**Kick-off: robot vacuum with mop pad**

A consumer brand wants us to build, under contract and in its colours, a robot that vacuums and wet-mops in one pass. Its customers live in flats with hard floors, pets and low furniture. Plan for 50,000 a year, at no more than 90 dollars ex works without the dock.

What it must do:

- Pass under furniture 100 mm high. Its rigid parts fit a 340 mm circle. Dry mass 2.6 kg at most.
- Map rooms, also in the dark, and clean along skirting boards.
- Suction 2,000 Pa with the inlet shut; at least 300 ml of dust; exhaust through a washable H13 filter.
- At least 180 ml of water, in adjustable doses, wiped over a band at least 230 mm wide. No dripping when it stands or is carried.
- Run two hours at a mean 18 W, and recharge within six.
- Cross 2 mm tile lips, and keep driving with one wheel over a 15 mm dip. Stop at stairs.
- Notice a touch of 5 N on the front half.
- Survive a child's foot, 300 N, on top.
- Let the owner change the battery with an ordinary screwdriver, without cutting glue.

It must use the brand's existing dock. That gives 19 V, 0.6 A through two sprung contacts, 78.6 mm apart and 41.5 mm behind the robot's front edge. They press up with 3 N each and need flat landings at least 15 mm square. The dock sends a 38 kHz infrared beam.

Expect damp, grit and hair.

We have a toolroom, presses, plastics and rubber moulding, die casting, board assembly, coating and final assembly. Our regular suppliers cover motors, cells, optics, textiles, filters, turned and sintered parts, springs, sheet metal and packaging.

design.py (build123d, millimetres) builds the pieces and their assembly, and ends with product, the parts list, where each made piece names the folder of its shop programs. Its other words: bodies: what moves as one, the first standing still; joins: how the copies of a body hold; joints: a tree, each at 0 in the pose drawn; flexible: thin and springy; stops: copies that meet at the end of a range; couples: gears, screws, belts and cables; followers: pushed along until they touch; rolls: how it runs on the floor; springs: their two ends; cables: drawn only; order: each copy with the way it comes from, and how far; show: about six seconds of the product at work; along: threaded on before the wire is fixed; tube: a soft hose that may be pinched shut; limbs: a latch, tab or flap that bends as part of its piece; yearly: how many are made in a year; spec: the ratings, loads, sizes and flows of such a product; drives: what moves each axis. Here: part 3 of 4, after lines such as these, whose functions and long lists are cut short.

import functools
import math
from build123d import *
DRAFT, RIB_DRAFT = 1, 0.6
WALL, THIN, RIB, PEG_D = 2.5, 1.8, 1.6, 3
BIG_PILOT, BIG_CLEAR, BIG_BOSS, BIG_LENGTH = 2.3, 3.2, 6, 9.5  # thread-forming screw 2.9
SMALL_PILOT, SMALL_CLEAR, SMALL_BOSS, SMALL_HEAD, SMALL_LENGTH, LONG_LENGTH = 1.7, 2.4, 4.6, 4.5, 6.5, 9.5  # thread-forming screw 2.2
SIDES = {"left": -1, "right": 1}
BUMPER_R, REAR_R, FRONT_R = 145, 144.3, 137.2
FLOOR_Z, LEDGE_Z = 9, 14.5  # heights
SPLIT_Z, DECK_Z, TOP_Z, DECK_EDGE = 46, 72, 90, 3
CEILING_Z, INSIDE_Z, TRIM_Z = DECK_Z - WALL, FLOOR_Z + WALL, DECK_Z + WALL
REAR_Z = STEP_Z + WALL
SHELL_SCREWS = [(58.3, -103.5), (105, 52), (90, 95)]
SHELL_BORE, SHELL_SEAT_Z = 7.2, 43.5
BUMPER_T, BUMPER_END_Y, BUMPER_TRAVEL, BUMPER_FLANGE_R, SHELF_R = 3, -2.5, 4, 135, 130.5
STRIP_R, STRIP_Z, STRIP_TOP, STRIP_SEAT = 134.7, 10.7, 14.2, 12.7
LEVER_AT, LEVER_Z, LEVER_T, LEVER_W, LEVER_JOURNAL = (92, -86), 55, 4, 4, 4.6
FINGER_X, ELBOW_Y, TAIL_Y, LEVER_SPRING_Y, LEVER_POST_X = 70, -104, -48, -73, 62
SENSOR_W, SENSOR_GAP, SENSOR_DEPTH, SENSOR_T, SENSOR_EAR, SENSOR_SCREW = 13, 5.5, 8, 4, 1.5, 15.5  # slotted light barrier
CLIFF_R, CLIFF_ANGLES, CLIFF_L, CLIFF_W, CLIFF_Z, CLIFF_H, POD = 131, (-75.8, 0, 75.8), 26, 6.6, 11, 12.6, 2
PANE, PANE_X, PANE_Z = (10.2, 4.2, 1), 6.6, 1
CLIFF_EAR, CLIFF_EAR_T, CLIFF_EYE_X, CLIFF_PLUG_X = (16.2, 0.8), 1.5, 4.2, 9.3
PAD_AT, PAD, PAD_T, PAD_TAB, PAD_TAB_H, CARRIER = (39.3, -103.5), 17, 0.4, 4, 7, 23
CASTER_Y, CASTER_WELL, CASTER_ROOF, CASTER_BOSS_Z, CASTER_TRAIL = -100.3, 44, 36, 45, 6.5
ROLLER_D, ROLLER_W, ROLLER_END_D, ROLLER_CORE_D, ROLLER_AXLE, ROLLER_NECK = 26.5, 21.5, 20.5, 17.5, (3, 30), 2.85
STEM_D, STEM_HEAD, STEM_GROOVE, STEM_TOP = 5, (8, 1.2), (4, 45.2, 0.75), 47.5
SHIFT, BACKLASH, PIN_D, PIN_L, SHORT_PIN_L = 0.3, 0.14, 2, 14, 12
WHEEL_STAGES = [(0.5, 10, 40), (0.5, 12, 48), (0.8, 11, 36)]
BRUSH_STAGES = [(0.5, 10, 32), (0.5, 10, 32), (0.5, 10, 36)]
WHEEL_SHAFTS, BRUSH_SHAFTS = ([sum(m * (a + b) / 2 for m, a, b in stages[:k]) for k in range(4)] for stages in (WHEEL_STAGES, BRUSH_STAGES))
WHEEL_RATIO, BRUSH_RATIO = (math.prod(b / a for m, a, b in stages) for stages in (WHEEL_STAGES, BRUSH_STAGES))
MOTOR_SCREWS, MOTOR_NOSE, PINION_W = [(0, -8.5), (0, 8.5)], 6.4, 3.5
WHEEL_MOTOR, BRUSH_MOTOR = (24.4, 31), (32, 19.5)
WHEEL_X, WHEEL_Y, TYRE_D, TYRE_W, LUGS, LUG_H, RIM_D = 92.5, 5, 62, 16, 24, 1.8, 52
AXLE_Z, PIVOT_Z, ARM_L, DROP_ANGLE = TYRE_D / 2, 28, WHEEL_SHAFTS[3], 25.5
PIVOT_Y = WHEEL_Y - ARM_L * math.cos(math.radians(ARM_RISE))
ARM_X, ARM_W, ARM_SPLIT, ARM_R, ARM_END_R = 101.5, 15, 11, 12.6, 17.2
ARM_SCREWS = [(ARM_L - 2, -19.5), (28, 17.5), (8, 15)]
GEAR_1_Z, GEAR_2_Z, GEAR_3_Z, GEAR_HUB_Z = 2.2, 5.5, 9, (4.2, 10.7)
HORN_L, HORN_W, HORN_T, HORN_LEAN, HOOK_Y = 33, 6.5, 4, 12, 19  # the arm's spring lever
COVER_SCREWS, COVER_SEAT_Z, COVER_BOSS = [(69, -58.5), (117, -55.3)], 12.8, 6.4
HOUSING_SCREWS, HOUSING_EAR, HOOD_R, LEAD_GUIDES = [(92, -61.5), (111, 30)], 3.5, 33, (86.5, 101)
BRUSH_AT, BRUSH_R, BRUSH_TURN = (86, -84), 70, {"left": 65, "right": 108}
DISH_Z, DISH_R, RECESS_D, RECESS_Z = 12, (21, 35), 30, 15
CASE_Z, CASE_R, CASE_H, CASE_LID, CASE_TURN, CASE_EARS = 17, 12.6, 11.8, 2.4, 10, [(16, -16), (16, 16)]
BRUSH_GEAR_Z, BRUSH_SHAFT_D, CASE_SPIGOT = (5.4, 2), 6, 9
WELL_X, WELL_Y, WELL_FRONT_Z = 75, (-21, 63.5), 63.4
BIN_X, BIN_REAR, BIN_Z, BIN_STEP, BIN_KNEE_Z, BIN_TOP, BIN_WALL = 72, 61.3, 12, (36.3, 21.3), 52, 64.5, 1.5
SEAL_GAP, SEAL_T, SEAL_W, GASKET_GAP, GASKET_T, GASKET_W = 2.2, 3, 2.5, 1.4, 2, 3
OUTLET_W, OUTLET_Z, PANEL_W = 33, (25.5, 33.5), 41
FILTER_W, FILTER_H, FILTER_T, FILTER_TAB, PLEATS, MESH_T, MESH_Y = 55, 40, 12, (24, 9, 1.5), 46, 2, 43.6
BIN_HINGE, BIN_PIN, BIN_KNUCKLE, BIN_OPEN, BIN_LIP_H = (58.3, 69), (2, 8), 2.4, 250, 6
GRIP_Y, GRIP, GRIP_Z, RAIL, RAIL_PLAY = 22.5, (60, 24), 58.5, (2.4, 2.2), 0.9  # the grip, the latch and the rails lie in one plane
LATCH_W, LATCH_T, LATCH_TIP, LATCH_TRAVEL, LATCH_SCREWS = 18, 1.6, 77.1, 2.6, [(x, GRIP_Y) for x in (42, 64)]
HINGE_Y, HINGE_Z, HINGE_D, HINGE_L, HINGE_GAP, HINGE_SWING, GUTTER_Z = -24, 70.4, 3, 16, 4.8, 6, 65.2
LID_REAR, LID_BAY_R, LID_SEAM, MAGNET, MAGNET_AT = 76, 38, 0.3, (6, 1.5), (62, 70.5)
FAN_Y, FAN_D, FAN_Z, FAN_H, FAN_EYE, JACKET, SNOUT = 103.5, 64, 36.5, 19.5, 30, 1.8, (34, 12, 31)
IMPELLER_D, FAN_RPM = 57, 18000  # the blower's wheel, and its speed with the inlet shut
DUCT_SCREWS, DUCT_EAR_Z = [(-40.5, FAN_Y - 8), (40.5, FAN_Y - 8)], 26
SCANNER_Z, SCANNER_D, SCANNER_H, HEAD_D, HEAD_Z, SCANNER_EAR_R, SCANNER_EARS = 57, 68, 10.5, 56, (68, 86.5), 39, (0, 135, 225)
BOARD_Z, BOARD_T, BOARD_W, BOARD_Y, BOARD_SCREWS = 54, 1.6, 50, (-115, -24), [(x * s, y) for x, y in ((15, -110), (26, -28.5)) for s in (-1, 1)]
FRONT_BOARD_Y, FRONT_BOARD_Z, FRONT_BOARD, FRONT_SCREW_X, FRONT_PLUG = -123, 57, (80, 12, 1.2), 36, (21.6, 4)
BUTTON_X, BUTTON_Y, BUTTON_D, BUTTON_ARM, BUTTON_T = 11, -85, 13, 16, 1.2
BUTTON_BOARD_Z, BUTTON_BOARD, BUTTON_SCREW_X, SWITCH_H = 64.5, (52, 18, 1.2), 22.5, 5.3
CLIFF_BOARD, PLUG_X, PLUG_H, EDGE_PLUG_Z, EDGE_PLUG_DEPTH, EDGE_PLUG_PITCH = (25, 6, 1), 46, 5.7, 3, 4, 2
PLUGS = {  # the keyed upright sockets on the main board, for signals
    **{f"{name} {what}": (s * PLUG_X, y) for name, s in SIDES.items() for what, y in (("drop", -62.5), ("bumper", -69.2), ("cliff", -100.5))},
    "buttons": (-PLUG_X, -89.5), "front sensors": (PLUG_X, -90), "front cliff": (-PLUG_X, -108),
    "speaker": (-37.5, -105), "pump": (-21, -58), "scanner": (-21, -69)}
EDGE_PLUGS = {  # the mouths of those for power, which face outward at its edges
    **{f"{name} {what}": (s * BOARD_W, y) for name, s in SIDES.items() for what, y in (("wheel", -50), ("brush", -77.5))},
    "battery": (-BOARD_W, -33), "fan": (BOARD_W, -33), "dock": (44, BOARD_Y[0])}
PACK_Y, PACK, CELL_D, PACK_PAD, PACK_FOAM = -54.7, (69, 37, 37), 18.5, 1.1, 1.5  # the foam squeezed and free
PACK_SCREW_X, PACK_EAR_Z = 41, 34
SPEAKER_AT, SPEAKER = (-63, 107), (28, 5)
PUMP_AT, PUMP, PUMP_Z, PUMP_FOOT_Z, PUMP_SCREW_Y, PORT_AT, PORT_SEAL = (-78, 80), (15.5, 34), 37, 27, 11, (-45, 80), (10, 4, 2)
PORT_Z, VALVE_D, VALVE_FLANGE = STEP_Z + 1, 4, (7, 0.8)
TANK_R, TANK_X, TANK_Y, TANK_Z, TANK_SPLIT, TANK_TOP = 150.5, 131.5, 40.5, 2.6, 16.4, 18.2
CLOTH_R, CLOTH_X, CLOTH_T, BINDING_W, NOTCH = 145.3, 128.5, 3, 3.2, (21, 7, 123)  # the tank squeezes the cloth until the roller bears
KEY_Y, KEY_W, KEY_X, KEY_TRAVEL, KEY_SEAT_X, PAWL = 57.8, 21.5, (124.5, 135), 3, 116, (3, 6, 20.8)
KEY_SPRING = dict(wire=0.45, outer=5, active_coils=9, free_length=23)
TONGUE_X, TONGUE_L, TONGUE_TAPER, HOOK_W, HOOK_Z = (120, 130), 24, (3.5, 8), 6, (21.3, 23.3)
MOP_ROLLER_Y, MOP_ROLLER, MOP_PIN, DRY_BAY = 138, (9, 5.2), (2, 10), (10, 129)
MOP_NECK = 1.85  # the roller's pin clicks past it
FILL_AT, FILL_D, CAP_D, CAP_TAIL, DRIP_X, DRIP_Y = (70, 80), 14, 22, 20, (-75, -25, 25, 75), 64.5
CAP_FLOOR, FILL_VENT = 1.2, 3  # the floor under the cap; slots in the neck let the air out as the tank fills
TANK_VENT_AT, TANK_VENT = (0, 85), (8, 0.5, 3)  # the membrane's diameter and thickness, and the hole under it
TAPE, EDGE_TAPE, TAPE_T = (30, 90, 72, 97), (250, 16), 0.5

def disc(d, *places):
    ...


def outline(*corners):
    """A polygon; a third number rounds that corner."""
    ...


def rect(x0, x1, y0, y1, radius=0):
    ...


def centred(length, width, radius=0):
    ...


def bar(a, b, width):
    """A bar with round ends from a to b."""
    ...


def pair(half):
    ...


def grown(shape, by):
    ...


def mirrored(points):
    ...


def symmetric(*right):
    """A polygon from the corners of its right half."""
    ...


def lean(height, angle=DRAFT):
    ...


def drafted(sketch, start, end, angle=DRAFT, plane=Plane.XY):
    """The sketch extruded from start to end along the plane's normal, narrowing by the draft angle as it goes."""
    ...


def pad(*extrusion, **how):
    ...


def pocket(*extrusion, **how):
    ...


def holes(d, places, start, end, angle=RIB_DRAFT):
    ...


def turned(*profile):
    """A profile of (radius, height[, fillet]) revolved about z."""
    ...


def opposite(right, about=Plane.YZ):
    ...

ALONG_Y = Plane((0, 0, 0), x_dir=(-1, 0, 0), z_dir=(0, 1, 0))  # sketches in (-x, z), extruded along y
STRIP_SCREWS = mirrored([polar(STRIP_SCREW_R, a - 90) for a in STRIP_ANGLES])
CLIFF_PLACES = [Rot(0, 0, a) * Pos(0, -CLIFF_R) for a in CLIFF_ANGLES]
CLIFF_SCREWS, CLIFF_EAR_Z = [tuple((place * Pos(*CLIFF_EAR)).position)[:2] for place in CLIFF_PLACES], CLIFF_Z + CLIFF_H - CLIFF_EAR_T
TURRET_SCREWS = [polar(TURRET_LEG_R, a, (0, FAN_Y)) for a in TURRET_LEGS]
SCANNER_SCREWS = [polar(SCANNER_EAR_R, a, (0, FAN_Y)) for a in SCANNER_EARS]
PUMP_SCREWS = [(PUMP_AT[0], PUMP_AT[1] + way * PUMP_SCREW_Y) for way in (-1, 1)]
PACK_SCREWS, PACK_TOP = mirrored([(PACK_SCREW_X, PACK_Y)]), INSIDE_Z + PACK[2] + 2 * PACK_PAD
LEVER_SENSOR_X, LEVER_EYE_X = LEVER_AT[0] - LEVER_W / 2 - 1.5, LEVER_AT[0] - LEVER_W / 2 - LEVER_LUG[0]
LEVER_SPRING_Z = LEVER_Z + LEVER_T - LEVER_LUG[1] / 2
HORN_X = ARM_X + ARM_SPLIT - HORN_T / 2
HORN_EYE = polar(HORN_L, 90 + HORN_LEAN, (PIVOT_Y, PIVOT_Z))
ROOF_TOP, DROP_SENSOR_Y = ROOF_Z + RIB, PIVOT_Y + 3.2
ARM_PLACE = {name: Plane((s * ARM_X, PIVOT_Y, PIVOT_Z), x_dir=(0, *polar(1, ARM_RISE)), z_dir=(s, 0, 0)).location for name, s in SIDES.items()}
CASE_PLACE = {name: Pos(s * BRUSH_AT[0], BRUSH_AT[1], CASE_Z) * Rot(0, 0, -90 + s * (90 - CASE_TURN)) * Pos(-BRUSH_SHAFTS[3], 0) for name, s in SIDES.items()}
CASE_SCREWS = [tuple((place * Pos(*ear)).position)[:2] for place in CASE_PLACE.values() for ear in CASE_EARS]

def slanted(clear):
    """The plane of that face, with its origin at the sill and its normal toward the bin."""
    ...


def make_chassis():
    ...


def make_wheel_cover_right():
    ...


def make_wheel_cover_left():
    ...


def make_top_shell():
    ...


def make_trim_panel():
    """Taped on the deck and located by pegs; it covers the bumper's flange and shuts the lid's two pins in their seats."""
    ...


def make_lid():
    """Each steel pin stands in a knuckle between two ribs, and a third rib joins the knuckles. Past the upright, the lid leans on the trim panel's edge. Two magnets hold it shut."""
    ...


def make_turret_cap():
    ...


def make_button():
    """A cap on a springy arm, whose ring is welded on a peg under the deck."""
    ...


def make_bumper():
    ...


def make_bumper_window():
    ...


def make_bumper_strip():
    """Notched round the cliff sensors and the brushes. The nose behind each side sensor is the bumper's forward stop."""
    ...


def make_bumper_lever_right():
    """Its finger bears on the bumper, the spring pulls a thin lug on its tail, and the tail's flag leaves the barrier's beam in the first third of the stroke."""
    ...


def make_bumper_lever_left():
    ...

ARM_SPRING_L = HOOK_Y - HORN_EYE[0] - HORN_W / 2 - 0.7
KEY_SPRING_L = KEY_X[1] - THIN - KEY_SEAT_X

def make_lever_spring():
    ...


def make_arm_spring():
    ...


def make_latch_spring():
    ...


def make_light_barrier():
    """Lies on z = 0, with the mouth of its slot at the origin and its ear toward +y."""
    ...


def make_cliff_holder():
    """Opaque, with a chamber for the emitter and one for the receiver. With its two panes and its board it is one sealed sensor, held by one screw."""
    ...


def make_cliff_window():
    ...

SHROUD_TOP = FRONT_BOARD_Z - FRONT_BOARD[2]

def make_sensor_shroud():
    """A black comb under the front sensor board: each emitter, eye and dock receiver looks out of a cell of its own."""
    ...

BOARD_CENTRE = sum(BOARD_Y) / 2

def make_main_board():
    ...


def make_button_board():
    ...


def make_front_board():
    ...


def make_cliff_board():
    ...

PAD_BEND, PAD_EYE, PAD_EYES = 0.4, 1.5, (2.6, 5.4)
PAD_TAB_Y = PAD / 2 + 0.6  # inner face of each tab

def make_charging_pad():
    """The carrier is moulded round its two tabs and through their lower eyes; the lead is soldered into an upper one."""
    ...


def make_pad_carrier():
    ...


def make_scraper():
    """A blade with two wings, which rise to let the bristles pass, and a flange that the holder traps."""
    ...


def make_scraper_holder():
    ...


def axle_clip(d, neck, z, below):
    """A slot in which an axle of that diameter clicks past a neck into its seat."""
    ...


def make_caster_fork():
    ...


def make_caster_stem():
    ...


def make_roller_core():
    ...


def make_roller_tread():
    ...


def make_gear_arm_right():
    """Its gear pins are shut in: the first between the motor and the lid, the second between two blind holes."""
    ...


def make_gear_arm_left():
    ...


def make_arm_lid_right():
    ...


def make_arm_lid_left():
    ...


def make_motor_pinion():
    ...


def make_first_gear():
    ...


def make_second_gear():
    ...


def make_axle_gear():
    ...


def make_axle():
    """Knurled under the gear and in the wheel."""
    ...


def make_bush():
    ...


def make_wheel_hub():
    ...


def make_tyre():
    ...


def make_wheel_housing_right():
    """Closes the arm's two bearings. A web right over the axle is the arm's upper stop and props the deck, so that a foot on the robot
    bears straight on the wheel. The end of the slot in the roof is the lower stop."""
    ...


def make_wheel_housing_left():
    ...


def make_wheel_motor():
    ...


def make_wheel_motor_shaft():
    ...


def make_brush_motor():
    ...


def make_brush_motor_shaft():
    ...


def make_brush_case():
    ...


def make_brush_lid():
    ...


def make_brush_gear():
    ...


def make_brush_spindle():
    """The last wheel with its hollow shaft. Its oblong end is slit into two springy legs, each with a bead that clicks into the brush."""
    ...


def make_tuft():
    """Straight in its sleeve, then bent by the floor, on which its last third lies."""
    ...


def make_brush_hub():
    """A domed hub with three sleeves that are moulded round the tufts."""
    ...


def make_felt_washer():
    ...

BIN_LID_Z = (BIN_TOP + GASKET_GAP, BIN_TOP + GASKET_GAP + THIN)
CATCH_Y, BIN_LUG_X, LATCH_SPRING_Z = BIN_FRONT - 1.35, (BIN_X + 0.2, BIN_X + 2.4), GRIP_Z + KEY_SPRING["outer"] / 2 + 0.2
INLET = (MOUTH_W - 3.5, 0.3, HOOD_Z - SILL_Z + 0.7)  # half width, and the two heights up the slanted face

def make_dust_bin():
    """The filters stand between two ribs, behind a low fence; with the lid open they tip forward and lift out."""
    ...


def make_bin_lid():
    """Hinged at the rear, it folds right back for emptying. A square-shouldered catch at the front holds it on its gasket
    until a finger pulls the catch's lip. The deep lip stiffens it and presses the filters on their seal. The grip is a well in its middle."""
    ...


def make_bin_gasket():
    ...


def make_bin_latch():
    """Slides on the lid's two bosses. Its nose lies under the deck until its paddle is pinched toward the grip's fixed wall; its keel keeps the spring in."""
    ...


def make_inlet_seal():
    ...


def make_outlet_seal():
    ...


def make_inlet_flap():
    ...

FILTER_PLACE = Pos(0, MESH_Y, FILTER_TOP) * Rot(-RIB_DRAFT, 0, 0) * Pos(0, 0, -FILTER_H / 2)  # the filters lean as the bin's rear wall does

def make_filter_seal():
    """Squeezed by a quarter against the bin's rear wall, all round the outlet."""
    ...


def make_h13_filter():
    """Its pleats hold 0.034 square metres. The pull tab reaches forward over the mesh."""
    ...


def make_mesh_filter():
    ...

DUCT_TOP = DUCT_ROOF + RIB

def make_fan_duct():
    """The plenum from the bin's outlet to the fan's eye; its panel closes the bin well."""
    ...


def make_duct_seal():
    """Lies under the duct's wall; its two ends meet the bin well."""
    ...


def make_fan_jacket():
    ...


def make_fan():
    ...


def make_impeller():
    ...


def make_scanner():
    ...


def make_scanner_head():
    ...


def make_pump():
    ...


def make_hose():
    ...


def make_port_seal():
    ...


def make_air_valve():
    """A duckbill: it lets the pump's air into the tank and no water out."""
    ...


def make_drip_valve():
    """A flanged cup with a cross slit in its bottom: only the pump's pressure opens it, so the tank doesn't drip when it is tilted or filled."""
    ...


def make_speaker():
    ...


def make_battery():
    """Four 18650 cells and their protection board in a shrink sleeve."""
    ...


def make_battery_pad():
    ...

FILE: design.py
def make_battery_cap():
    """Screwed down over the pack, which it clamps between two foam pads and screens from the board."""
    room = Pos(0, PACK_Y) * centred(PACK[0] + 1.2, PACK[1] + 1.2, 1)
    with BuildPart() as cap:
        pad(grown(room, 1.5), PACK_EAR_Z, PACK_TOP + 1.5)
        pad(bar(*PACK_SCREWS, 12), PACK_EAR_Z, PACK_EAR_Z + WALL, 0)
        pocket(room, PACK_EAR_Z, PACK_TOP)
        holes(BIG_CLEAR, PACK_SCREWS, PACK_EAR_Z, PACK_EAR_Z + WALL)
    return cap.part


# Mop module
def tank_outline(inset=0):
    shoulder = KEY_Y + KEY_W / 2 - 4
    return disc(2 * (TANK_R - inset)) & symmetric((TANK_X - inset, TANK_Y + inset, 2.5), (TANK_X - inset, shoulder - 18),
                                                  (TANK_X + 2 - inset, shoulder), (TANK_X + 2 - inset, 160))


TAPE_TOP, EDGE_TAPE_Y = CLOTH_T + 2 * TAPE_T, TANK_Y + 0.5 + EDGE_TAPE[1] / 2
KEY_Z = (TAPE_TOP + THIN + 0.15, TANK_SPLIT - 0.15)


def latch_bays(more=0):
    half = KEY_W / 2 + 0.2 + more
    return pair(rect(KEY_SEAT_X - more, 140, KEY_Y - half, KEY_Y + half))


def water_outline(inset=0):
    wall = RIB + inset
    return tank_outline(THIN + inset) - latch_bays(wall) - rect(-DRY_BAY[0] - wall, DRY_BAY[0] + wall, DRY_BAY[1] - wall, 160)


def tape_recesses(more=0):
    """One along the whole front edge and two behind it, so that all the rest of the tray bears on the cloth."""
    half, rear = EDGE_TAPE[0] / 2 + 0.5 + more, EDGE_TAPE_Y + EDGE_TAPE[1] / 2 + 0.5 + more
    return pair(grown(rect(*TAPE), 0.5 + more)) + rect(-half, half, TANK_Y - 5, rear)


def make_tank_base():
    """A flat tray. The two latches and the roller lie in dry bays."""
    floor, raised = TANK_Z + THIN, TAPE_TOP + THIN
    pin_z, pin_half = MOP_ROLLER[0] / 2, MOP_PIN[1] / 2 + 0.2
    with BuildPart() as base:
        pad(tank_outline(), TANK_SPLIT, TANK_Z, 2)
        add(drafted(water_outline(), TANK_SPLIT, floor, 2) - drafted(tape_recesses(THIN), floor, raised, 0), mode=Mode.SUBTRACT)
        pocket(tape_recesses(), TANK_Z, TAPE_TOP, 0)
        pocket(latch_bays(), raised, TANK_SPLIT, -RIB_DRAFT)
        pocket(rect(-DRY_BAY[0], DRY_BAY[0], DRY_BAY[1], TANK_R - 2.3), TANK_SPLIT, floor)
        pad(disc(3, *mirrored([(22, 100), (80, 103), (50, 50)])), floor, TANK_SPLIT, RIB_DRAFT)  # posts under the top
        pad(rect(-pin_half - 1.5, pin_half + 1.5, MOP_ROLLER_Y - 2.6, MOP_ROLLER_Y + 2.6), floor, pin_z + 2.6, 0)
        pocket(Pos(0, MOP_ROLLER_Y) * centred(MOP_ROLLER[1] + 0.6, MOP_ROLLER[0] + 1.5), TANK_Z, MOP_ROLLER[0], 0)
        pocket(Pos(MOP_ROLLER_Y, 0) * axle_clip(MOP_PIN[0], MOP_NECK, pin_z, 2), -pin_half, pin_half, 0, Plane.YZ)
        holes(VALVE_D, [(x, DRIP_Y) for x in DRIP_X], TANK_Z, floor)
    return base.part


def hook_window():
    return rect(-HOOK_W, HOOK_W, REAR_R - 5, REAR_R + 1.5)


def cap_outline(more=0):
    return disc(CAP_D + 2 * more) + bar((0, 0), (CAP_TAIL, 0), 6 + 2 * more)

def cap_recess(more):
    """With room for a fingernail opposite the tether."""
    return cap_outline(more) + disc(12 + 2 * more, (-CAP_D / 2 - 1, 0))


def tongue_ramps():
    tip = TANK_Y - TONGUE_L
    return drafted(outline((tip - 0.5, TANK_SPLIT), (tip + 6, TANK_SPLIT), (tip - 0.5, TANK_SPLIT + 0.9)), -TANK_X, TANK_X, 0, Plane.YZ)


def make_tank_top():
    """A lip locates it in the tray for welding. Two tongues and a hook carry the tank in the chassis; the pointed tongues centre it before the pawls arrive."""
    (thick, wide, _), (inner, outer), (aside, run), tip = PAWL, TONGUE_X, TONGUE_TAPER, TANK_Y - TONGUE_L
    tongue = outline((inner, TANK_Y + 5), (inner, tip + run), (inner + aside, tip, 1), (outer - aside, tip, 1), (outer, tip + run), (outer, TANK_Y + 5))
    sunk, back = TANK_TOP - 1.5, REAR_R + 1.5
    with BuildPart() as top:
        pad(tank_outline() + pair(tongue), TANK_SPLIT, TANK_TOP, 0)
        add(tongue_ramps(), mode=Mode.SUBTRACT)
        pad(water_outline(0.15) - water_outline(1.25), TANK_SPLIT, TANK_SPLIT - 1.5, 0)
        pocket(outline((TANK_Y, TANK_TOP - 0.8), (TANK_Y + 5, TANK_TOP), (TANK_Y, TANK_TOP)), PORT_AT[0] - 8, PORT_AT[0] + 8, 0, Plane.YZ)  # lifts the port seal
        pad(disc(VALVE_FLANGE[0] + 1, PORT_AT), TANK_SPLIT, TANK_TOP - 3.9, 0)
        pad(Pos(*FILL_AT) * cap_recess(2), TANK_SPLIT, sunk - CAP_FLOOR, 0)
        pad(Pos(*FILL_AT) * (disc(FILL_D + 3.6) - centred(CAP_D, FILL_VENT) - centred(FILL_VENT, CAP_D)), TANK_SPLIT, sunk - 3.4, 0)
        pocket(Pos(*FILL_AT) * cap_recess(0.4), sunk, TANK_TOP, 0)
        holes(FILL_D, [FILL_AT], sunk, sunk - 3.4)
        holes(2.4, [(FILL_AT[0] + CAP_TAIL, FILL_AT[1])], sunk, sunk - CAP_FLOOR)
        holes(VALVE_FLANGE[0] + 0.1, [PORT_AT], TANK_TOP, TANK_TOP - VALVE_FLANGE[1])
        holes(VALVE_D, [PORT_AT], TANK_TOP, TANK_TOP - 3.9)
        holes(TANK_VENT[0] + 0.1, [TANK_VENT_AT], TANK_TOP, TANK_TOP - TANK_VENT[1] - 0.1)
        holes(TANK_VENT[2], [TANK_VENT_AT], TANK_TOP, TANK_SPLIT)
        pocket(pair(rect(KEY_X[0] - KEY_TRAVEL, KEY_X[0] + thick, KEY_Y - wide / 2 - 0.2, KEY_Y + wide / 2 + 0.2)), TANK_SPLIT, TANK_TOP, 0)
        pocket(hook_window(), TANK_SPLIT, TANK_TOP, 0)
        hook = outline((back, TANK_TOP), (back + 2.2, TANK_TOP), (back + 2, HOOK_Z[1], 1), (back - 6.3, HOOK_Z[1]),
                       (back - 6.3, HOOK_Z[0] + 1.2), (back - 4.5, HOOK_Z[0]), (back - 0.1, HOOK_Z[0]))
        pad(hook, 0.2 - HOOK_W, HOOK_W - 0.2, 0, Plane.YZ)
    return top.part


def make_tank_vent():
    """A membrane that lets the pump's air out slowly after a run, but no water."""
    with BuildPart() as vent:
        pad(disc(TANK_VENT[0]), 0, TANK_VENT[1], 0)
    return vent.part


def make_fill_cap():
    """A hollow plug with a bead, on a tether with a barb."""
    plug = FILL_D / 2 + 0.25
    with BuildPart() as cap:
        pad(cap_outline(), 0, 1.4, 0)
        add(turned((plug - 1.8, 0), (plug, 0), (plug, -3.5), (plug + 0.3, -3.8), (plug - 0.5, -5), (plug - 1.7, -5)))
        with Locations((CAP_TAIL, 0)):
            add(turned((0, 0), (1.4, 0), (1.4, -CAP_FLOOR - 0.1), (1.8, -CAP_FLOOR - 0.3), (0.9, -4), (0, -4)))
    return cap.part


def make_tank_latch_right():
    """A hollow key, built along z, which points outboard. The ramp on its pawl lets the tank click home."""
    (thick, wide, top), length, half = PAWL, KEY_X[1] - KEY_X[0], (KEY_Z[1] - KEY_Z[0]) / 2
    spigot = KEY_SPRING["outer"] - 1.4
    with BuildPart() as key:
        pad(centred(KEY_W, 2 * half, 1), 0, length, RIB_DRAFT)
        chamfer(key.edges().group_by(Axis.Z)[-1], 0.6)
        pocket(centred(KEY_W - 2 * THIN, 2 * (half - THIN), 0.5), 0, length - THIN, RIB_DRAFT)
        pad(centred(spigot, 1) + centred(1, spigot), length - THIN, length - THIN - 3, 1)
        pawl = outline((-wide / 2, 0), (wide / 2, 0), (wide / 2, thick), (wide / 2 - 1.5, thick), (-wide / 2, 0.8))
        pad(pawl, -half + 0.5, sum(KEY_Z) / 2 - top, 0, Plane.XZ)
    return key.part


def make_tank_latch_left():
    return opposite(make_tank_latch_right(), Plane.XZ)


def make_mop_roller():
    d, wide = MOP_ROLLER
    with BuildPart() as roller:
        add(turned((MOP_PIN[0] / 2 + 0.1, -wide / 2), (d / 2 - 0.1, -wide / 2, 0.8), (d / 2, 0), (d / 2 - 0.1, wide / 2, 0.8), (MOP_PIN[0] / 2 + 0.1, wide / 2)))
    return roller.part


def cloth_outline(inset=0):
    mouth, apex, apex_y = NOTCH
    with BuildSketch() as sketch:
        add(disc(2 * CLOTH_R) & rect(-CLOTH_X, CLOTH_X, TANK_Y, 160))
        add(symmetric((apex, apex_y, 8), (mouth, CLOTH_R + 3)), mode=Mode.SUBTRACT)
        corners = sketch.vertices().group_by(Axis.Y)
        fillet(corners[-1], 9)
        fillet(corners[1], 25)
        if inset:
            offset(amount=-inset, kind=Kind.INTERSECTION)
    return sketch.sketch


def cloth_field():
    """The cloth inside its binding, which leaves the straight front edge free."""
    return cloth_outline(BINDING_W) + rect(BINDING_W - CLOTH_X, CLOTH_X - BINDING_W, TANK_Y, TANK_Y + 2 * BINDING_W)


def make_mop_cloth():
    with BuildPart() as cloth:
        extrude(cloth_field(), amount=CLOTH_T)
    return cloth.part


def make_cloth_binding():
    with BuildPart() as binding:
        extrude(cloth_outline() - cloth_field(), amount=CLOTH_T)
    return binding.part


def make_tape():
    with BuildPart() as tape:
        extrude(centred(TAPE[1] - TAPE[0], TAPE[3] - TAPE[2]), amount=TAPE_T)
    return tape.part


def make_edge_tape():
    with BuildPart() as tape:
        extrude(centred(*EDGE_TAPE), amount=TAPE_T)
    return tape.part


# Standard parts
def pan_screw(d, length, head, high, point):
    with BuildPart() as screw:
        add(turned((0, -length), (0.1 * d if point > 1 else d / 2 - point, -length), (d / 2, point - length), (d / 2, 0),
                   (head / 2, 0), (head / 2, 0.55 * high), (0.33 * head, high), (0, high)))
        pocket(centred(0.5 * head, 0.12 * head) + centred(0.12 * head, 0.5 * head), high, 0.4 * high, 0)
    return screw.part


def dowel(d, length):
    with BuildPart() as pin:
        pad(disc(d), 0, length, 0)
        chamfer(pin.edges().filter_by(GeomType.CIRCLE), d / 10)
    return pin.part


def make_magnet():
    with BuildPart() as magnet:
        pad(disc(MAGNET[0]), 0, MAGNET[1], 0)
        chamfer(magnet.edges().filter_by(GeomType.CIRCLE), 0.15)
    return magnet.part


def make_e_clip():
    with BuildPart() as clip:
        pad(disc(9) - disc(STEM_GROOVE[0]) - symmetric((1.7, 0), (2.6, 5)), 0, 0.7, 0)
    return clip.part


# Where the copies stand
FLIP, ALONG_X = Rot(180, 0, 0), Rot(0, 90, 0)
ARMS, CASES = list(ARM_PLACE.values()), list(CASE_PLACE.values())
WHEELS = [Plane((s * WHEEL_X, WHEEL_Y, AXLE_Z), x_dir=(0, 0, -1), z_dir=(s, 0, 0)).location for s in SIDES.values()]
BRUSHES = [Pos(s * BRUSH_AT[0], BRUSH_AT[1]) * Rot(0, 0, BRUSH_TURN[name]) for name, s in SIDES.items()]
KEYS = [Plane((s * KEY_X[0], KEY_Y, sum(KEY_Z) / 2), x_dir=(0, 1, 0), z_dir=(s, 0, 0)).location for s in SIDES.values()]
BARRIERS = [Pos(s * HORN_X, DROP_SENSOR_Y, ROOF_TOP) for s in SIDES.values()]
BARRIERS += [Plane((s * LEVER_SENSOR_X, TAIL_Y, LEVER_Z + LEVER_T), x_dir=(0, -s, 0), z_dir=(0, 0, -1)).location for s in SIDES.values()]
ROLLER_AT, INLET_MIDDLE = (0, CASTER_Y + CASTER_TRAIL, ROLLER_D / 2), sum(INLET[1:]) / 2
FLAP_PLACE = slanted(SEAL_GAP + BIN_WALL).location * Pos(0, INLET_MIDDLE + 2)
TAPES = mirrored([(sum(TAPE[:2]) / 2, sum(TAPE[2:]) / 2)])


def brush_shafts(k, z):
    """The places of shaft k (0 the motor, 3 the spindle) in both gearboxes, turned as far as the brushes' angles ask."""
    ratio = math.prod(-b / a for m, a, b in BRUSH_STAGES[k:])
    return [case * Pos(BRUSH_SHAFTS[k], 0, z) * Rot(0, 0, ratio * ((BRUSH_TURN[name] - case.orientation.Z) % 180)) for name, case in CASE_PLACE.items()]


def down(places, z):
    return [Pos(*place, z) for place in places]


def up(places, z):
    return [Pos(*place, z) * FLIP for place in places]


SCREWS = {
    "Screw": {
        "shell": up(mirrored(SHELL_SCREWS), SHELL_SEAT_Z), "housings": down(mirrored(HOUSING_SCREWS), PIVOT_Z + HOUSING_EAR),
        "gearboxes": down(CASE_SCREWS, CASE_Z + CASE_H + THIN), "battery": down(PACK_SCREWS, PACK_EAR_Z + WALL),
        "main board": down(BOARD_SCREWS, BOARD_Z + BOARD_T), "scanner": up(SCANNER_SCREWS, SCANNER_Z)},
    "Small screw": {
        "strip": up(STRIP_SCREWS, STRIP_SEAT), "covers": up(mirrored(COVER_SCREWS), COVER_SEAT_Z), "cliff": down(CLIFF_SCREWS, CLIFF_Z + CLIFF_H),
        **{f"{name} arm": [arm * place for place in down([(x, s * y) for x, y in ARM_SCREWS], ARM_SPLIT + RIB)] for (name, s), arm in zip(SIDES.items(), ARMS)},
        "drop": [place * Pos(0, SENSOR_SCREW, SENSOR_EAR) for place in BARRIERS[:2]], "bumper": [place * Pos(0, SENSOR_SCREW, SENSOR_EAR) for place in BARRIERS[2:]],
        "button board": up(mirrored([(BUTTON_SCREW_X, BUTTON_Y)]), BUTTON_BOARD_Z - BUTTON_BOARD[2]),
        "duct": down(DUCT_SCREWS, DUCT_EAR_Z + THIN), "pump": down(PUMP_SCREWS, PUMP_FOOT_Z + 1.5)},
    "Long screw": {"turret": up(TURRET_SCREWS, CEILING_Z), "front board": up(mirrored([(FRONT_SCREW_X, FRONT_BOARD_Y)]), SHROUD_TOP - RIB)},
    "Motor screw": {
        **{f"{name} wheel": [arm * place for place in down(MOTOR_SCREWS, THIN)] for name, arm in ARM_PLACE.items()},
        **{f"{name} brush": [case * place for place in up(MOTOR_SCREWS, CASE_H)] for name, case in CASE_PLACE.items()}}}


def screw_places(kind):
    return [place for places in SCREWS[kind].values() for place in places]


def screws(kind, use):
    """The names of the screws of that kind that serve one use."""
    uses = [name for name, places in SCREWS[kind].items() for _ in places]
    return [f"{kind}-{k}" for k, name in enumerate(uses, 1) if name == use]


if __name__ == "__main__":
    screw, small_screw, motor_screw = pan_screw(2.9, BIG_LENGTH, 5.5, 2.4, 2.3), pan_screw(2.2, SMALL_LENGTH, 4.2, 1.8, 1.8), pan_screw(2, 5, 4, 1.6, 0.25)
    flange_screw, pin, barrier = pan_screw(2.2, SMALL_LENGTH, 7, 1.8, 1.8), dowel(PIN_D, PIN_L), make_light_barrier()
    long_screw, short_pin, hinge_pin = pan_screw(2.2, LONG_LENGTH, 4.2, 1.8, 1.8), dowel(PIN_D, SHORT_PIN_L), dowel(HINGE_D, HINGE_L)
    cliff_window, cliff_board, carrier, charging_pad = make_cliff_window(), make_cliff_board(), make_pad_carrier(), make_charging_pad()
    wheel_motor, wheel_shaft, pinion, first_gear, second_gear = make_wheel_motor(), make_wheel_motor_shaft(), make_motor_pinion(), make_first_gear(), make_second_gear()
    axle_gear, axle, bush, wheel_hub, tyre, arm_spring = make_axle_gear(), make_axle(), make_bush(), make_wheel_hub(), make_tyre(), make_arm_spring()
    brush_case, brush_lid, brush_motor, brush_shaft, brush_gear = make_brush_case(), make_brush_lid(), make_brush_motor(), make_brush_motor_shaft(), make_brush_gear()
    spindle, brush_hub, tuft, felt = make_brush_spindle(), make_brush_hub(), make_tuft(), make_felt_washer()
    button, lever_spring, latch_spring, tape = make_button(), make_lever_spring(), make_latch_spring(), make_tape()
    cliff_holder, magnet, bin_pin, battery_pad = make_cliff_holder(), make_magnet(), dowel(*BIN_PIN), make_battery_pad()
    drip_valve, edge_tape = make_drip_valve(), make_edge_tape()
    assembly = Compound(children=[
        make_chassis(),  # Chassis-1
        make_wheel_cover_left(),  # Left wheel cover-1
        make_wheel_cover_right(),  # Right wheel cover-1
        make_top_shell(),  # Top shell-1
        make_trim_panel(),  # Trim panel-1
        make_lid(),  # Lid-1
        *[Pos(s * WELL_X - HINGE_L / 2, HINGE_Y, HINGE_Z) * ALONG_X * hinge_pin for s in SIDES.values()],  # Hinge pin
        *[Pos(*MAGNET_AT, z) * magnet for z in (DECK_Z - 0.1 - MAGNET[1], DECK_Z + 0.1)],  # Magnet
        Pos(0, FAN_Y) * make_turret_cap(),  # Turret cap-1
        *[Pos(*place) * button for place in mirrored([(BUTTON_X, BUTTON_Y)])],  # Button
        make_bumper(),  # Bumper-1
        make_bumper_strip(),  # Bumper strip-1
        make_bumper_window(),  # Bumper window-1
        Pos(-LEVER_AT[0], LEVER_AT[1], LEVER_Z) * make_bumper_lever_left(),  # Left bumper lever-1
        Pos(*LEVER_AT, LEVER_Z) * make_bumper_lever_right(),  # Right bumper lever-1
        *[Pos(s * (LEVER_POST_X + 0.1), LEVER_SPRING_Y, LEVER_SPRING_Z) * Rot(0, s * 90, 0) * lever_spring for s in SIDES.values()],  # Lever spring
        *[place * flange_screw for place in up(mirrored([LEVER_AT]), LEVER_Z - 0.1)],  # Flange screw
        *[place * flange_screw for place in down(LATCH_SCREWS, BIN_LID_Z[1] + LATCH_T + 0.15)],  # Flange screw
        *[place * barrier for place in BARRIERS],  # Light barrier
        *[place * Pos(0, 0, CLIFF_Z) * cliff_holder for place in CLIFF_PLACES],  # Cliff holder
        *[place * Pos(s * PANE_X, 0, CLIFF_Z + PANE_Z) * cliff_window for place in CLIFF_PLACES for s in SIDES.values()],  # Cliff window
        *[place * Pos(0, 0, CLIFF_Z + CLIFF_H + CLIFF_BOARD[2]) * FLIP * cliff_board for place in CLIFF_PLACES],  # Cliff board
        *[place * carrier for place in down(mirrored([PAD_AT]), FLOOR_Z)],  # Pad carrier
        *[place * charging_pad for place in down(mirrored([PAD_AT]), FLOOR_Z - PAD_T)],  # Charging pad
        make_scraper(),  # Scraper-1
        make_scraper_holder(),  # Scraper holder-1
        Pos(0, CASTER_Y) * make_caster_fork(),  # Caster fork-1
        Pos(0, CASTER_Y) * make_caster_stem(),  # Caster stem-1
        Pos(0, CASTER_Y, STEM_GROOVE[1]) * make_e_clip(),  # Stem clip-1
        Pos(*ROLLER_AT) * ALONG_X * make_roller_core(),  # Roller core-1
        Pos(*ROLLER_AT) * ALONG_X * make_roller_tread(),  # Roller tread-1
        Pos(*ROLLER_AT) * ALONG_X * Pos(0, 0, -ROLLER_AXLE[1] / 2) * dowel(*ROLLER_AXLE),  # Roller axle-1
        make_wheel_housing_left(),  # Left wheel housing-1
        make_wheel_housing_right(),  # Right wheel housing-1
        ARMS[0] * make_gear_arm_left(),  # Left gear arm-1
        ARMS[1] * make_gear_arm_right(),  # Right gear arm-1
        ARMS[0] * make_arm_lid_left(),  # Left arm lid-1
        ARMS[1] * make_arm_lid_right(),  # Right arm lid-1
        *[arm * wheel_motor for arm in ARMS],  # Wheel motor
        *[arm * wheel_shaft for arm in ARMS],  # Wheel motor shaft
        *[arm * Pos(0, 0, GEAR_1_Z - 0.3) * pinion for arm in ARMS],  # Motor pinion
        *[place * pinion for place in brush_shafts(0, CASE_H - PINION_W - 0.1)],  # Motor pinion
        *[arm * Pos(WHEEL_SHAFTS[1], 0, GEAR_1_Z) * first_gear for arm in ARMS],  # First gear
        *[arm * Pos(WHEEL_SHAFTS[2], 0, GEAR_2_Z) * second_gear for arm in ARMS],  # Second gear
        *[arm * Pos(ARM_L, 0) * axle_gear for arm in ARMS],  # Axle gear
        *[arm * Pos(ARM_L, 0) * axle for arm in ARMS],  # Axle
        *[arm * Pos(ARM_L, 0) * way * bush for arm in ARMS for way in (Pos(), Pos(0, 0, ARM_W - 0.1) * FLIP)],  # Bush
        *[arm * Pos(WHEEL_SHAFTS[1], 0) * pin for arm in ARMS],  # Gear pin
        *[case * Pos(BRUSH_SHAFTS[2], 0) * pin for case in CASES],  # Gear pin
        *[arm * Pos(WHEEL_SHAFTS[2], 0, PIN_L - SHORT_PIN_L) * short_pin for arm in ARMS],  # Short gear pin
        *[case * Pos(BRUSH_SHAFTS[1], 0, PIN_L - SHORT_PIN_L) * short_pin for case in CASES],  # Short gear pin
        *[wheel * wheel_hub for wheel in WHEELS],  # Wheel hub
        *[wheel * tyre for wheel in WHEELS],  # Tyre
        *[Pos(s * HORN_X, HOOK_Y, HORN_EYE[1]) * Rot(90, 0, 0) * arm_spring for s in SIDES.values()],  # Arm spring
        *[case * brush_case for case in CASES],  # Brush case
        *[case * Pos(0, 0, CASE_H) * brush_lid for case in CASES],  # Brush lid
        *[case * Pos(0, 0, CASE_H + CASE_LID) * FLIP * brush_motor for case in CASES],  # Brush motor
        *[case * Pos(0, 0, CASE_H + CASE_LID) * FLIP * brush_shaft for case in CASES],  # Brush motor shaft
        *[place * FLIP * brush_gear for k in (1, 2) for place in brush_shafts(k, BRUSH_GEAR_Z[k - 1] + 6)],  # Brush gear
        *[place * spindle for place in brush_shafts(3, 0)],  # Brush spindle
        *[place * felt for place in down(mirrored([BRUSH_AT]), RECESS_Z - 1)],  # Felt washer
        *[brush * brush_hub for brush in BRUSHES],  # Brush hub
        *[brush * Rot(0, 0, turn) * tuft for brush in BRUSHES for turn in (0, 120, 240)],  # Tuft
        make_dust_bin(),  # Dust bin-1
        make_bin_lid(),  # Bin lid-1
        Pos(0, 0, BIN_LID_Z[0] - GASKET_T) * make_bin_gasket(),  # Bin gasket-1
        make_bin_latch(),  # Bin latch-1
        *[Pos(s * BIN_LUG_X[1], *BIN_HINGE) * Rot(0, -s * 90, 0) * bin_pin for s in SIDES.values()],  # Bin hinge pin
        slanted(SEAL_GAP).location * Pos(0, INLET_MIDDLE, -SEAL_T) * make_inlet_seal(),  # Inlet seal-1
        FLAP_PLACE * make_inlet_flap(),  # Inlet flap-1
        ALONG_Y.location * Pos(0, sum(OUTLET_Z) / 2, BIN_REAR - lean(BIN_TOP - sum(OUTLET_Z) / 2, RIB_DRAFT)) * Rot(RIB_DRAFT, 0, 0) * make_outlet_seal(),  # Outlet seal-1
        FILTER_PLACE * Pos(0, MESH_T) * make_h13_filter(),  # H13 filter-1
        FILTER_PLACE * Pos(0, MESH_T + FILTER_T) * ALONG_Y.location * make_filter_seal(),  # Filter seal-1
        FILTER_PLACE * make_mesh_filter(),  # Mesh filter-1
        make_fan_duct(),  # Fan duct-1
        Pos(0, 0, REAR_Z) * make_duct_seal(),  # Duct seal-1
        Pos(0, FAN_Y, DUCT_TOP) * make_fan_jacket(),  # Fan jacket-1
        Pos(0, FAN_Y, FAN_Z) * make_fan(),  # Fan-1
        Pos(0, FAN_Y, FAN_Z) * make_impeller(),  # Impeller-1
        Pos(0, FAN_Y, SCANNER_Z) * make_scanner(),  # Scanner-1
        Pos(0, FAN_Y, SCANNER_Z) * make_scanner_head(),  # Scanner head-1
        Pos(*PUMP_AT, PUMP_Z) * make_pump(),  # Pump-1
        Pos(*PORT_AT) * make_hose(),  # Hose-1
        Pos(*PORT_AT, PORT_Z - PORT_SEAL[2]) * make_port_seal(),  # Port seal-1
        Pos(*SPEAKER_AT, REAR_Z) * make_speaker(),  # Speaker-1
        *[Pos(0, PACK_Y, z) * battery_pad for z in (INSIDE_Z, PACK_TOP - PACK_FOAM)],  # Battery pad
        Pos(0, PACK_Y, INSIDE_Z + PACK_PAD) * make_battery(),  # Battery-1
        make_battery_cap(),  # Battery cap-1
        Pos(0, BOARD_CENTRE, BOARD_Z) * make_main_board(),  # Main board-1
        Pos(0, BUTTON_Y, BUTTON_BOARD_Z - BUTTON_BOARD[2]) * make_button_board(),  # Button board-1
        Pos(0, FRONT_BOARD_Y, FRONT_BOARD_Z) * Rot(0, 180, 0) * make_front_board(),  # Front sensor board-1
        make_sensor_shroud(),  # Sensor shroud-1
        make_tank_base(),  # Tank base-1
        make_tank_top(),  # Tank top-1
        Pos(*PORT_AT, TANK_TOP) * make_air_valve(),  # Air valve-1
        *[Pos(x, DRIP_Y, TANK_Z + THIN) * drip_valve for x in DRIP_X],  # Drip valve
        Pos(*FILL_AT, TANK_TOP - 1.5) * make_fill_cap(),  # Fill cap-1
        Pos(*TANK_VENT_AT, TANK_TOP - TANK_VENT[1] - 0.1) * make_tank_vent(),  # Tank vent-1
        KEYS[0] * make_tank_latch_left(),  # Left tank latch-1
        KEYS[1] * make_tank_latch_right(),  # Right tank latch-1
        *[key * Pos(0, 0, KEY_SEAT_X - KEY_X[0]) * latch_spring for key in KEYS],  # Latch spring
        Pos(-KEY_SPRING_L / 2, GRIP_Y, LATCH_SPRING_Z) * ALONG_X * latch_spring,  # Latch spring-3
        Pos(0, MOP_ROLLER_Y, MOP_ROLLER[0] / 2) * ALONG_X * make_mop_roller(),  # Mop roller-1
        Pos(-MOP_PIN[1] / 2, MOP_ROLLER_Y, MOP_ROLLER[0] / 2) * ALONG_X * dowel(*MOP_PIN),  # Mop roller pin-1
        make_mop_cloth(),  # Mop cloth-1
        make_cloth_binding(),  # Cloth binding-1
        *[place * tape for place in down(TAPES, CLOTH_T)],  # Loop tape
        *[place * tape for place in down(TAPES, CLOTH_T + TAPE_T)],  # Hook tape
        Pos(0, EDGE_TAPE_Y, CLOTH_T) * edge_tape,  # Edge loop tape-1
        Pos(0, EDGE_TAPE_Y, CLOTH_T + TAPE_T) * edge_tape,  # Edge hook tape-1
        *[place * screw for place in screw_places("Screw")],  # Screw
        *[place * small_screw for place in screw_places("Small screw")],  # Small screw
        *[place * long_screw for place in screw_places("Long screw")],  # Long screw
        *[place * motor_screw for place in screw_places("Motor screw")],  # Motor screw
    ])


# The product
WHITE, BLACK, GREY, IVORY, DARK_CLEAR = "white plastic", "#232323 plastic", "#5c5c5e plastic", "#ece8dc plastic", "#3a383c plastic"
POM, UP, DOWN = "acetal (POM)", [0, 0, 1], [0, 0, -1]
RIBBON_Z, CLIFF_PLUG_Z = 65.5, CLIFF_Z + CLIFF_H + CLIFF_BOARD[2] + PLUG_H
WHEEL_RPM, BRUSH_RPM = 4800, 5500
WHEEL_MOTOR_NAME = f"DC motor 370, 12 V 4 W {WHEEL_RPM} rpm, with magnetic encoder and knurled shaft, tapped M2 on 17"
BRUSH_MOTOR_NAME = f"DC motor 500, 12 V 1 W {BRUSH_RPM} rpm, with knurled shaft, tapped M2 on 17"
FAN_NAME = f"brushless blower motor 14.4 V 18 W 2000 Pa {FAN_RPM} rpm with driver"
SCANNER_NAME, TAPE_NAME, EDGE_TAPE_NAME = "laser scanner, class 1, 5 V 2 W, with motor and belt", "hook and loop tape 25 mm", "hook and loop tape 16 mm"
MOTOR_THREADS = [{"male": False, "d": 2, "pitch": 0.4, "from": [*place, 0], "to": [*place, -4]} for place in MOTOR_SCREWS]


def made(material, finish, *names, **more):
    return {name: {"folder": name.lower().replace(" ", "_"), "material": material, "finish": finish, **more} for name in names}


def handed(*names):
    return [f"{side} {name}" for name in names for side in ("Left", "Right")]


def put(copies, way=None, travel=0, **more):
    return {"put": [copies] if isinstance(copies, str) else copies, **({"from": way, "travel": travel} if way else {}), **more}


def both(name):
    return [f"{name}-1", f"{name}-2"]


def lead(d, colour, points, end="frame"):
    """A lead along the points, bent round each at three diameters; the last lies on the body named."""
    way = FilletPolyline(*points, radius=3.05 * d).wire().order_edges()
    marks = [(way[0] @ 0, way[0] % 0), *((edge @ 1, edge % 1) for edge in way)]
    through = [["frame", list(point), list(heading)] for point, heading in marks]
    through[-1][0] = end
    return {"d": d, "finish": f"{colour} plastic", "through": through}

def ribbon(plug, *points):
    """A flat cable from an upright socket, drawn by its thickness."""
    return lead(1, "grey", [(*PLUGS[plug], BOARD_Z + BOARD_T + PLUG_H), (*PLUGS[plug], RIBBON_Z), *points])


def twin(plug, *points):
    """A red and a black core side by side, from an upright socket."""
    way = [Vector(point) for point in ((*PLUGS[plug], RIBBON_Z), *points)]
    start = Vector(*PLUGS[plug], BOARD_Z + BOARD_T + PLUG_H)
    return [lead(1, colour, [start + (by, by, 0), *(point + (by, by, by) for point in way)]) for colour, by in (("red", 0.4), ("black", -0.4))]


def from_edge(plug, reach):
    """The way straight out of a socket at the board's edge."""
    mouth = Vector(*EDGE_PLUGS[plug], BOARD_Z + BOARD_T + EDGE_PLUG_Z)
    out = Vector((0, -1) if plug == "dock" else (math.copysign(1, mouth.X), 0))
    return [mouth - out * EDGE_PLUG_DEPTH, mouth + out * reach]


def harness(plug, reach, *points, d=2.5, end="frame"):
    """Four to six cores for power."""
    return lead(d, "black", [*from_edge(plug, reach), *points], end)


bodies, joins, joints, stops, couples, followers, springs, drives, cables, subassemblies = {"frame": ["Chassis-1"]}, [], [], [], [], [], [], [], [], []
for n, (side, s) in enumerate(SIDES.items(), 1):
    Side, out, inward = side.title(), [s, 0, 0], [-s, 0, 0]
    arm, arm_lid, housing, lever, latch = (f"{Side} {name}-1" for name in ("gear arm", "arm lid", "wheel housing", "bumper lever", "tank latch"))
    arm_pins, case_pins = ([f"Gear pin-{k}", f"Short gear pin-{k}"] for k in (n, n + 2))
    bushes = [f"Bush-{2 * n - 1}", f"Bush-{2 * n}"]
    tufts = [f"Tuft-{3 * n - k}" for k in range(3)]

    # wheel drive and suspension
    train = [f"{side} wheel motor", f"{side} first gear", f"{side} second gear", f"{side} wheel"]
    gears = [f"Motor pinion-{n}", f"First gear-{n}", f"Second gear-{n}", f"Axle gear-{n}"]
    bodies[f"{side} arm"] = [arm, arm_lid, f"Wheel motor-{n}", *arm_pins, *bushes, *screws("Motor screw", f"{side} wheel"), *screws("Small screw", f"{side} arm")]
    bodies |= {name: [gear] for name, gear in zip(train, gears)}
    bodies[train[0]] += [f"Wheel motor shaft-{n}"]
    bodies[train[3]] += [f"Axle-{n}", f"Wheel hub-{n}", f"Tyre-{n}"]
    joints += [{"name": f"{side} suspension", "type": "hinge", "on": "frame", "moves": f"{side} arm", "at": [s * ARM_X, PIVOT_Y, PIVOT_Z],
                "axis": [-1, 0, 0], "range": [0, DROP_ANGLE], "lifted": True}]
    joints += [{"name": name, "type": "hinge", "on": f"{side} arm", "moves": name, "at": list((ARM_PLACE[side] * Pos(x, 0)).position),
                "axis": [1, 0, 0]} for name, x in zip(train, WHEEL_SHAFTS)]
    stops += [{"joint": f"{side} suspension", "at": angle, "between": [arm, housing]} for angle in (0, DROP_ANGLE)]
    couples += [{"follows": train[k], "drive": train[k + 1], "ratio": -b / a, "between": gears[k:k + 2]} for k, (m, a, b) in reversed(list(enumerate(WHEEL_STAGES)))]
    springs += [{"copy": f"Arm spring-{n}", "from": ["frame", [s * HORN_X, HOOK_Y, HORN_EYE[1]]],
                 "to": [f"{side} arm", [s * HORN_X, HOOK_Y - ARM_SPRING_L, HORN_EYE[1]]]}]
    drives += [{"joint": train[3], "by": [f"Wheel motor-{n}", f"Wheel motor shaft-{n}"], "rated": 0.1, "peak": 0.25, "speed": round(6 * WHEEL_RPM / WHEEL_RATIO)}]
    joins += [[pin, arm, "press"] for pin in arm_pins] + [[bushes[0], arm, "press"], [bushes[1], arm_lid, "press"], [gears[0], f"Wheel motor shaft-{n}", "press"]]
    joins += [[gears[3], f"Axle-{n}", "press"], [f"Wheel hub-{n}", f"Axle-{n}", "press"], [f"Tyre-{n}", f"Wheel hub-{n}", "overmould"]]
    subassemblies += [
        {"group": f"{side} axle", "steps": [put(gears[3]), put(f"Axle-{n}", out, 30)]},
        {"group": f"{side} arm lid", "steps": [put(arm_lid), put(bushes[1], inward, 10)]},
        {"group": f"{side} wheel", "steps": [put(f"Wheel hub-{n}"), put(f"Tyre-{n}", inward, 20)]},
        {"group": f"{side} arm", "steps": [
            put(arm), put([bushes[0], *arm_pins], out, 20), put([f"Wheel motor-{n}", f"Wheel motor shaft-{n}"], inward, 35),
            put(screws("Motor screw", f"{side} wheel"), out, 20),
            put(gears[0], out, 15), put(gears[1], out, 15), put(gears[2], out, 15), put(f"@{side} axle", out, 30), put(f"@{side} arm lid", out, 15),
            put(screws("Small screw", f"{side} arm"), out, 15), put(f"@{side} wheel", inward, 20)]}]

    # side brush
    train = [f"{side} brush motor", f"{side} upper brush gear", f"{side} lower brush gear", f"{side} brush"]
    gears = [f"Motor pinion-{n + 2}", f"Brush gear-{n}", f"Brush gear-{n + 2}", f"Brush spindle-{n}"]
    bodies |= {name: [gear] for name, gear in zip(train, gears)}
    bodies[train[0]] += [f"Brush motor shaft-{n}"]
    bodies[train[3]] += [f"Brush hub-{n}", *tufts]
    joints += [{"name": name, "type": "hinge", "on": "frame", "moves": name, "at": list((CASE_PLACE[side] * Pos(x, 0)).position),
                "axis": [0, 0, -s]} for name, x in zip(train, BRUSH_SHAFTS)]
    couples += [{"follows": train[k], "drive": train[k + 1], "ratio": -b / a, "between": gears[k:k + 2]} for k, (m, a, b) in reversed(list(enumerate(BRUSH_STAGES)))]
    drives += [{"joint": train[3], "by": [f"Brush motor-{n}", f"Brush motor shaft-{n}"], "rated": 0.03, "peak": 0.08, "speed": round(6 * BRUSH_RPM / BRUSH_RATIO)}]
    joins += [[pin, f"Brush case-{n}", "press"] for pin in case_pins] + [[f"Brush hub-{n}", tuft, "overmould"] for tuft in tufts]
    joins += [[gears[0], f"Brush motor shaft-{n}", "press"], [f"Brush hub-{n}", gears[3], "snap"], [f"Felt washer-{n}", "Chassis-1", "glue"]]
    subassemblies += [
        {"group": f"{side} brush motor", "steps": [
            put(f"Brush lid-{n}"), put([f"Brush motor-{n}", f"Brush motor shaft-{n}"], UP, 15),
            put(screws("Motor screw", f"{side} brush"), DOWN, 15), put(gears[0], DOWN, 15)]},
        {"group": f"{side} gearbox", "steps": [put(f"Brush case-{n}"), put(case_pins, UP, 20), put(gears[3], UP, 30), put(gears[2], UP, 20), put(gears[1], UP, 20)]},
        {"group": f"{side} brush", "steps": [put(tufts), put(f"Brush hub-{n}", UP, 15)]}]

    # bumper lever, tank latch and charging pad
    bodies |= {f"{side} lever": [lever], f"{side} latch": [latch]}
    joints += [{"name": f"{side} lever", "type": "hinge", "on": "frame", "moves": f"{side} lever",
                "at": [s * LEVER_AT[0], LEVER_AT[1], LEVER_Z], "axis": [0, 0, -s], "range": [0, 6]},
               {"name": f"{side} latch", "type": "slide", "on": "tank", "moves": f"{side} latch",
                "at": [s * KEY_X[1], KEY_Y, sum(KEY_Z) / 2], "axis": inward, "range": [0, KEY_TRAVEL]}]
    followers += [{"joint": f"{side} lever", "between": [lever, "Bumper-1"], "toward": -1}]
    stops += [{"joint": f"{side} latch", "at": travel, "between": [latch, "Tank top-1"]} for travel in (0, KEY_TRAVEL)]
    springs += [{"copy": f"Lever spring-{n}", "from": ["frame", [s * (LEVER_POST_X + 0.1), LEVER_SPRING_Y, LEVER_SPRING_Z]],
                 "to": [f"{side} lever", [s * LEVER_EYE_X, LEVER_SPRING_Y, LEVER_SPRING_Z]]},
                {"copy": f"Latch spring-{n}", "from": ["tank", [s * KEY_SEAT_X, KEY_Y, sum(KEY_Z) / 2]],
                 "to": [f"{side} latch", [s * (KEY_X[1] - THIN), KEY_Y, sum(KEY_Z) / 2]]}]
    joins += [[f"Pad carrier-{n}", f"Charging pad-{n}", "overmould"], [f"Pad carrier-{n}", "Chassis-1", "weld"], [f"Button-{n}", "Top shell-1", "weld"],
              [f"Hinge pin-{n}", "Lid-1", "press"], [f"Hook tape-{n}", "Tank base-1", "glue"], [f"Loop tape-{n}", "Mop cloth-1", "sew"]]
    subassemblies += [{"group": f"{side} pad", "steps": [put(f"Charging pad-{n}"), put(f"Pad carrier-{n}", UP, 12)]},
                      {"group": f"{side} latch", "steps": [put(latch), put(f"Latch spring-{n}", inward, 20)]}]

    # leads on this side
    cliff, barrier_x, brush_y = (CLIFF_PLACES[s + 1] * Pos(CLIFF_PLUG_X, 0)).position, LEVER_SENSOR_X - SENSOR_DEPTH - 4, EDGE_PLUGS[f"{side} brush"][1]
    pad_eye, brush_top = (s * PAD_AT[0], PAD_AT[1] - PAD_TAB_Y - PAD_T, FLOOR_Z - PAD_T + PAD_EYES[1]), CASE_Z + CASE_H + CASE_LID + BRUSH_MOTOR[1] + 1
    dock = [point + (s * EDGE_PLUG_PITCH, 0, 0) for point in from_edge("dock", 7)]
    cables += [
        harness(f"{side} wheel", 9.5, (s * 59.5, -50, 40), (s * 46, PIVOT_Y, 38), (s * 46, PIVOT_Y, PIVOT_Z), (s * (ARM_X - WHEEL_MOTOR[1] - 7), PIVOT_Y, PIVOT_Z), end=f"{side} arm"),
        ribbon(f"{side} drop", (s * 92, -62.5, RIBBON_Z), (s * 97, DROP_SENSOR_Y + SENSOR_DEPTH + 2, ROOF_TOP + 2), (s * (HORN_X - SENSOR_W / 2), DROP_SENSOR_Y + SENSOR_DEPTH + 2, ROOF_TOP + 2)),
        ribbon(f"{side} bumper", (s * 42, -76, RIBBON_Z + 2), (s * 42, -117, RIBBON_Z + 2), (s * 52, -117, RIBBON_Z + 2), (s * 52, -58, RIBBON_Z + 2),
               (s * 66, TAIL_Y - 5, LEVER_Z + 1), (s * barrier_x, TAIL_Y - 5, LEVER_Z + 1)),
        *[lead(1.2, colour, [*(point + (0, way, 0) for point in from_edge(f"{side} brush", 7)), (s * 57, brush_y + way, brush_top)]) for colour, way in (("red", 1), ("black", -1))],
        ribbon(f"{side} cliff", (s * 60, -93, RIBBON_Z), (s * 76, -84, 50), (s * 102, -72, 50), (s * 113, -62, 54.5), (s * 121, -50, 54.5), (cliff.X, cliff.Y, 50), (cliff.X, cliff.Y, CLIFF_PLUG_Z)),
        lead(1.4, "red" if s < 0 else "black", [*dock, dock[1] - (0, 0, 16), (pad_eye[0], -120, 35 - 7 * s), (pad_eye[0], -120, pad_eye[2]), pad_eye])]

DRIP_VALVES = [f"Drip valve-{n}" for n in range(1, len(DRIP_X) + 1)]
bodies |= {
    "caster": ["Caster fork-1", "Caster stem-1", "Stem clip-1", "Roller axle-1"], "caster roller": ["Roller core-1", "Roller tread-1"],
    "bumper": ["Bumper-1", "Bumper strip-1", "Bumper window-1", *screws("Small screw", "strip")],
    "scanner head": ["Scanner head-1"], "impeller": ["Impeller-1"], "lid": ["Lid-1", "Magnet-2", *both("Hinge pin")],
    "bin": ["Dust bin-1", "Inlet seal-1", "Outlet seal-1", "Inlet flap-1", "H13 filter-1", "Filter seal-1", "Mesh filter-1"],
    "bin lid": ["Bin lid-1", "Bin gasket-1", "Latch spring-3", "Flange screw-3", "Flange screw-4", *both("Bin hinge pin")], "bin latch": ["Bin latch-1"],
    "tank": ["Tank base-1", "Tank top-1", "Fill cap-1", "Air valve-1", "Tank vent-1", "Mop roller pin-1", "Mop cloth-1", "Cloth binding-1",
             "Edge hook tape-1", "Edge loop tape-1", *both("Hook tape"), *both("Loop tape"), *both("Latch spring"), *DRIP_VALVES],
    "mop roller": ["Mop roller-1"]}
LID_OPEN = round(2 * math.degrees(math.atan(HINGE_GAP / (TRIM_Z - HINGE_Z))))
CATCH_PULL, FLAP_OPEN, CLIFFS, BIN_LIFT = 5, 40, (1, 2, 3), 110
joints += [
    {"name": "caster swivel", "type": "hinge", "on": "frame", "moves": "caster", "at": [0, CASTER_Y, CASTER_ROOF], "axis": UP},
    {"name": "caster roller", "type": "hinge", "on": "caster", "moves": "caster roller", "at": list(ROLLER_AT), "axis": [1, 0, 0]},
    {"name": "bumper", "type": "slide", "on": "frame", "moves": "bumper", "at": [0, -BUMPER_R, SPLIT_Z], "axis": [0, 1, 0], "range": [0, BUMPER_TRAVEL]},
    {"name": "scanner", "type": "hinge", "on": "frame", "moves": "scanner head", "at": [0, FAN_Y, HEAD_Z[0]], "axis": UP},
    {"name": "fan", "type": "hinge", "on": "frame", "moves": "impeller", "at": [0, FAN_Y, FAN_Z], "axis": DOWN},
    {"name": "lid", "type": "hinge", "on": "frame", "moves": "lid", "at": [0, HINGE_Y, HINGE_Z], "axis": [1, 0, 0], "range": [0, LID_OPEN], "holds_by": "hand"},
    {"name": "bin", "type": "slide", "on": "frame", "moves": "bin", "at": [0, GRIP_Y, BIN_TOP], "axis": UP, "range": [0, BIN_LIFT], "comes_out": True, "holds_by": "hand",
     "after": {"lid": LID_OPEN, "bin latch": LATCH_TRAVEL}},
    {"name": "bin lid", "type": "hinge", "on": "bin", "moves": "bin lid", "at": [0, *BIN_HINGE], "axis": [-1, 0, 0], "range": [0, BIN_OPEN], "holds_by": "hand",
     "after": {"lid": LID_OPEN, "bin latch": LATCH_TRAVEL, "bin": BIN_LIFT, "bin catch": CATCH_PULL}},
    {"name": "bin latch", "type": "slide", "on": "bin lid", "moves": "bin latch", "at": [KEY_SPRING_L / 2, GRIP_Y, BIN_LID_Z[1]], "axis": [-1, 0, 0], "range": [0, LATCH_TRAVEL]},
    {"name": "tank", "type": "slide", "on": "frame", "moves": "tank", "at": [0, 95, TANK_TOP], "axis": [0, 1, 0], "range": [0, 110], "comes_out": True,
     "after": {"left latch": KEY_TRAVEL, "right latch": KEY_TRAVEL}},
    {"name": "mop roller", "type": "hinge", "on": "tank", "moves": "mop roller", "at": [0, MOP_ROLLER_Y, MOP_ROLLER[0] / 2], "axis": [1, 0, 0]}]
stops += [{"joint": "bumper", "at": travel, "between": ["Bumper strip-1", "Chassis-1"]} for travel in (0, BUMPER_TRAVEL)]
stops += [{"joint": "lid", "at": 0, "between": ["Lid-1", "Top shell-1"]}, {"joint": "lid", "at": LID_OPEN, "between": ["Lid-1", "Trim panel-1"]},
          {"joint": "bin", "at": 0, "between": ["Dust bin-1", "Chassis-1"]}, {"joint": "tank", "at": 0, "between": ["Tank top-1", "Chassis-1"]}]
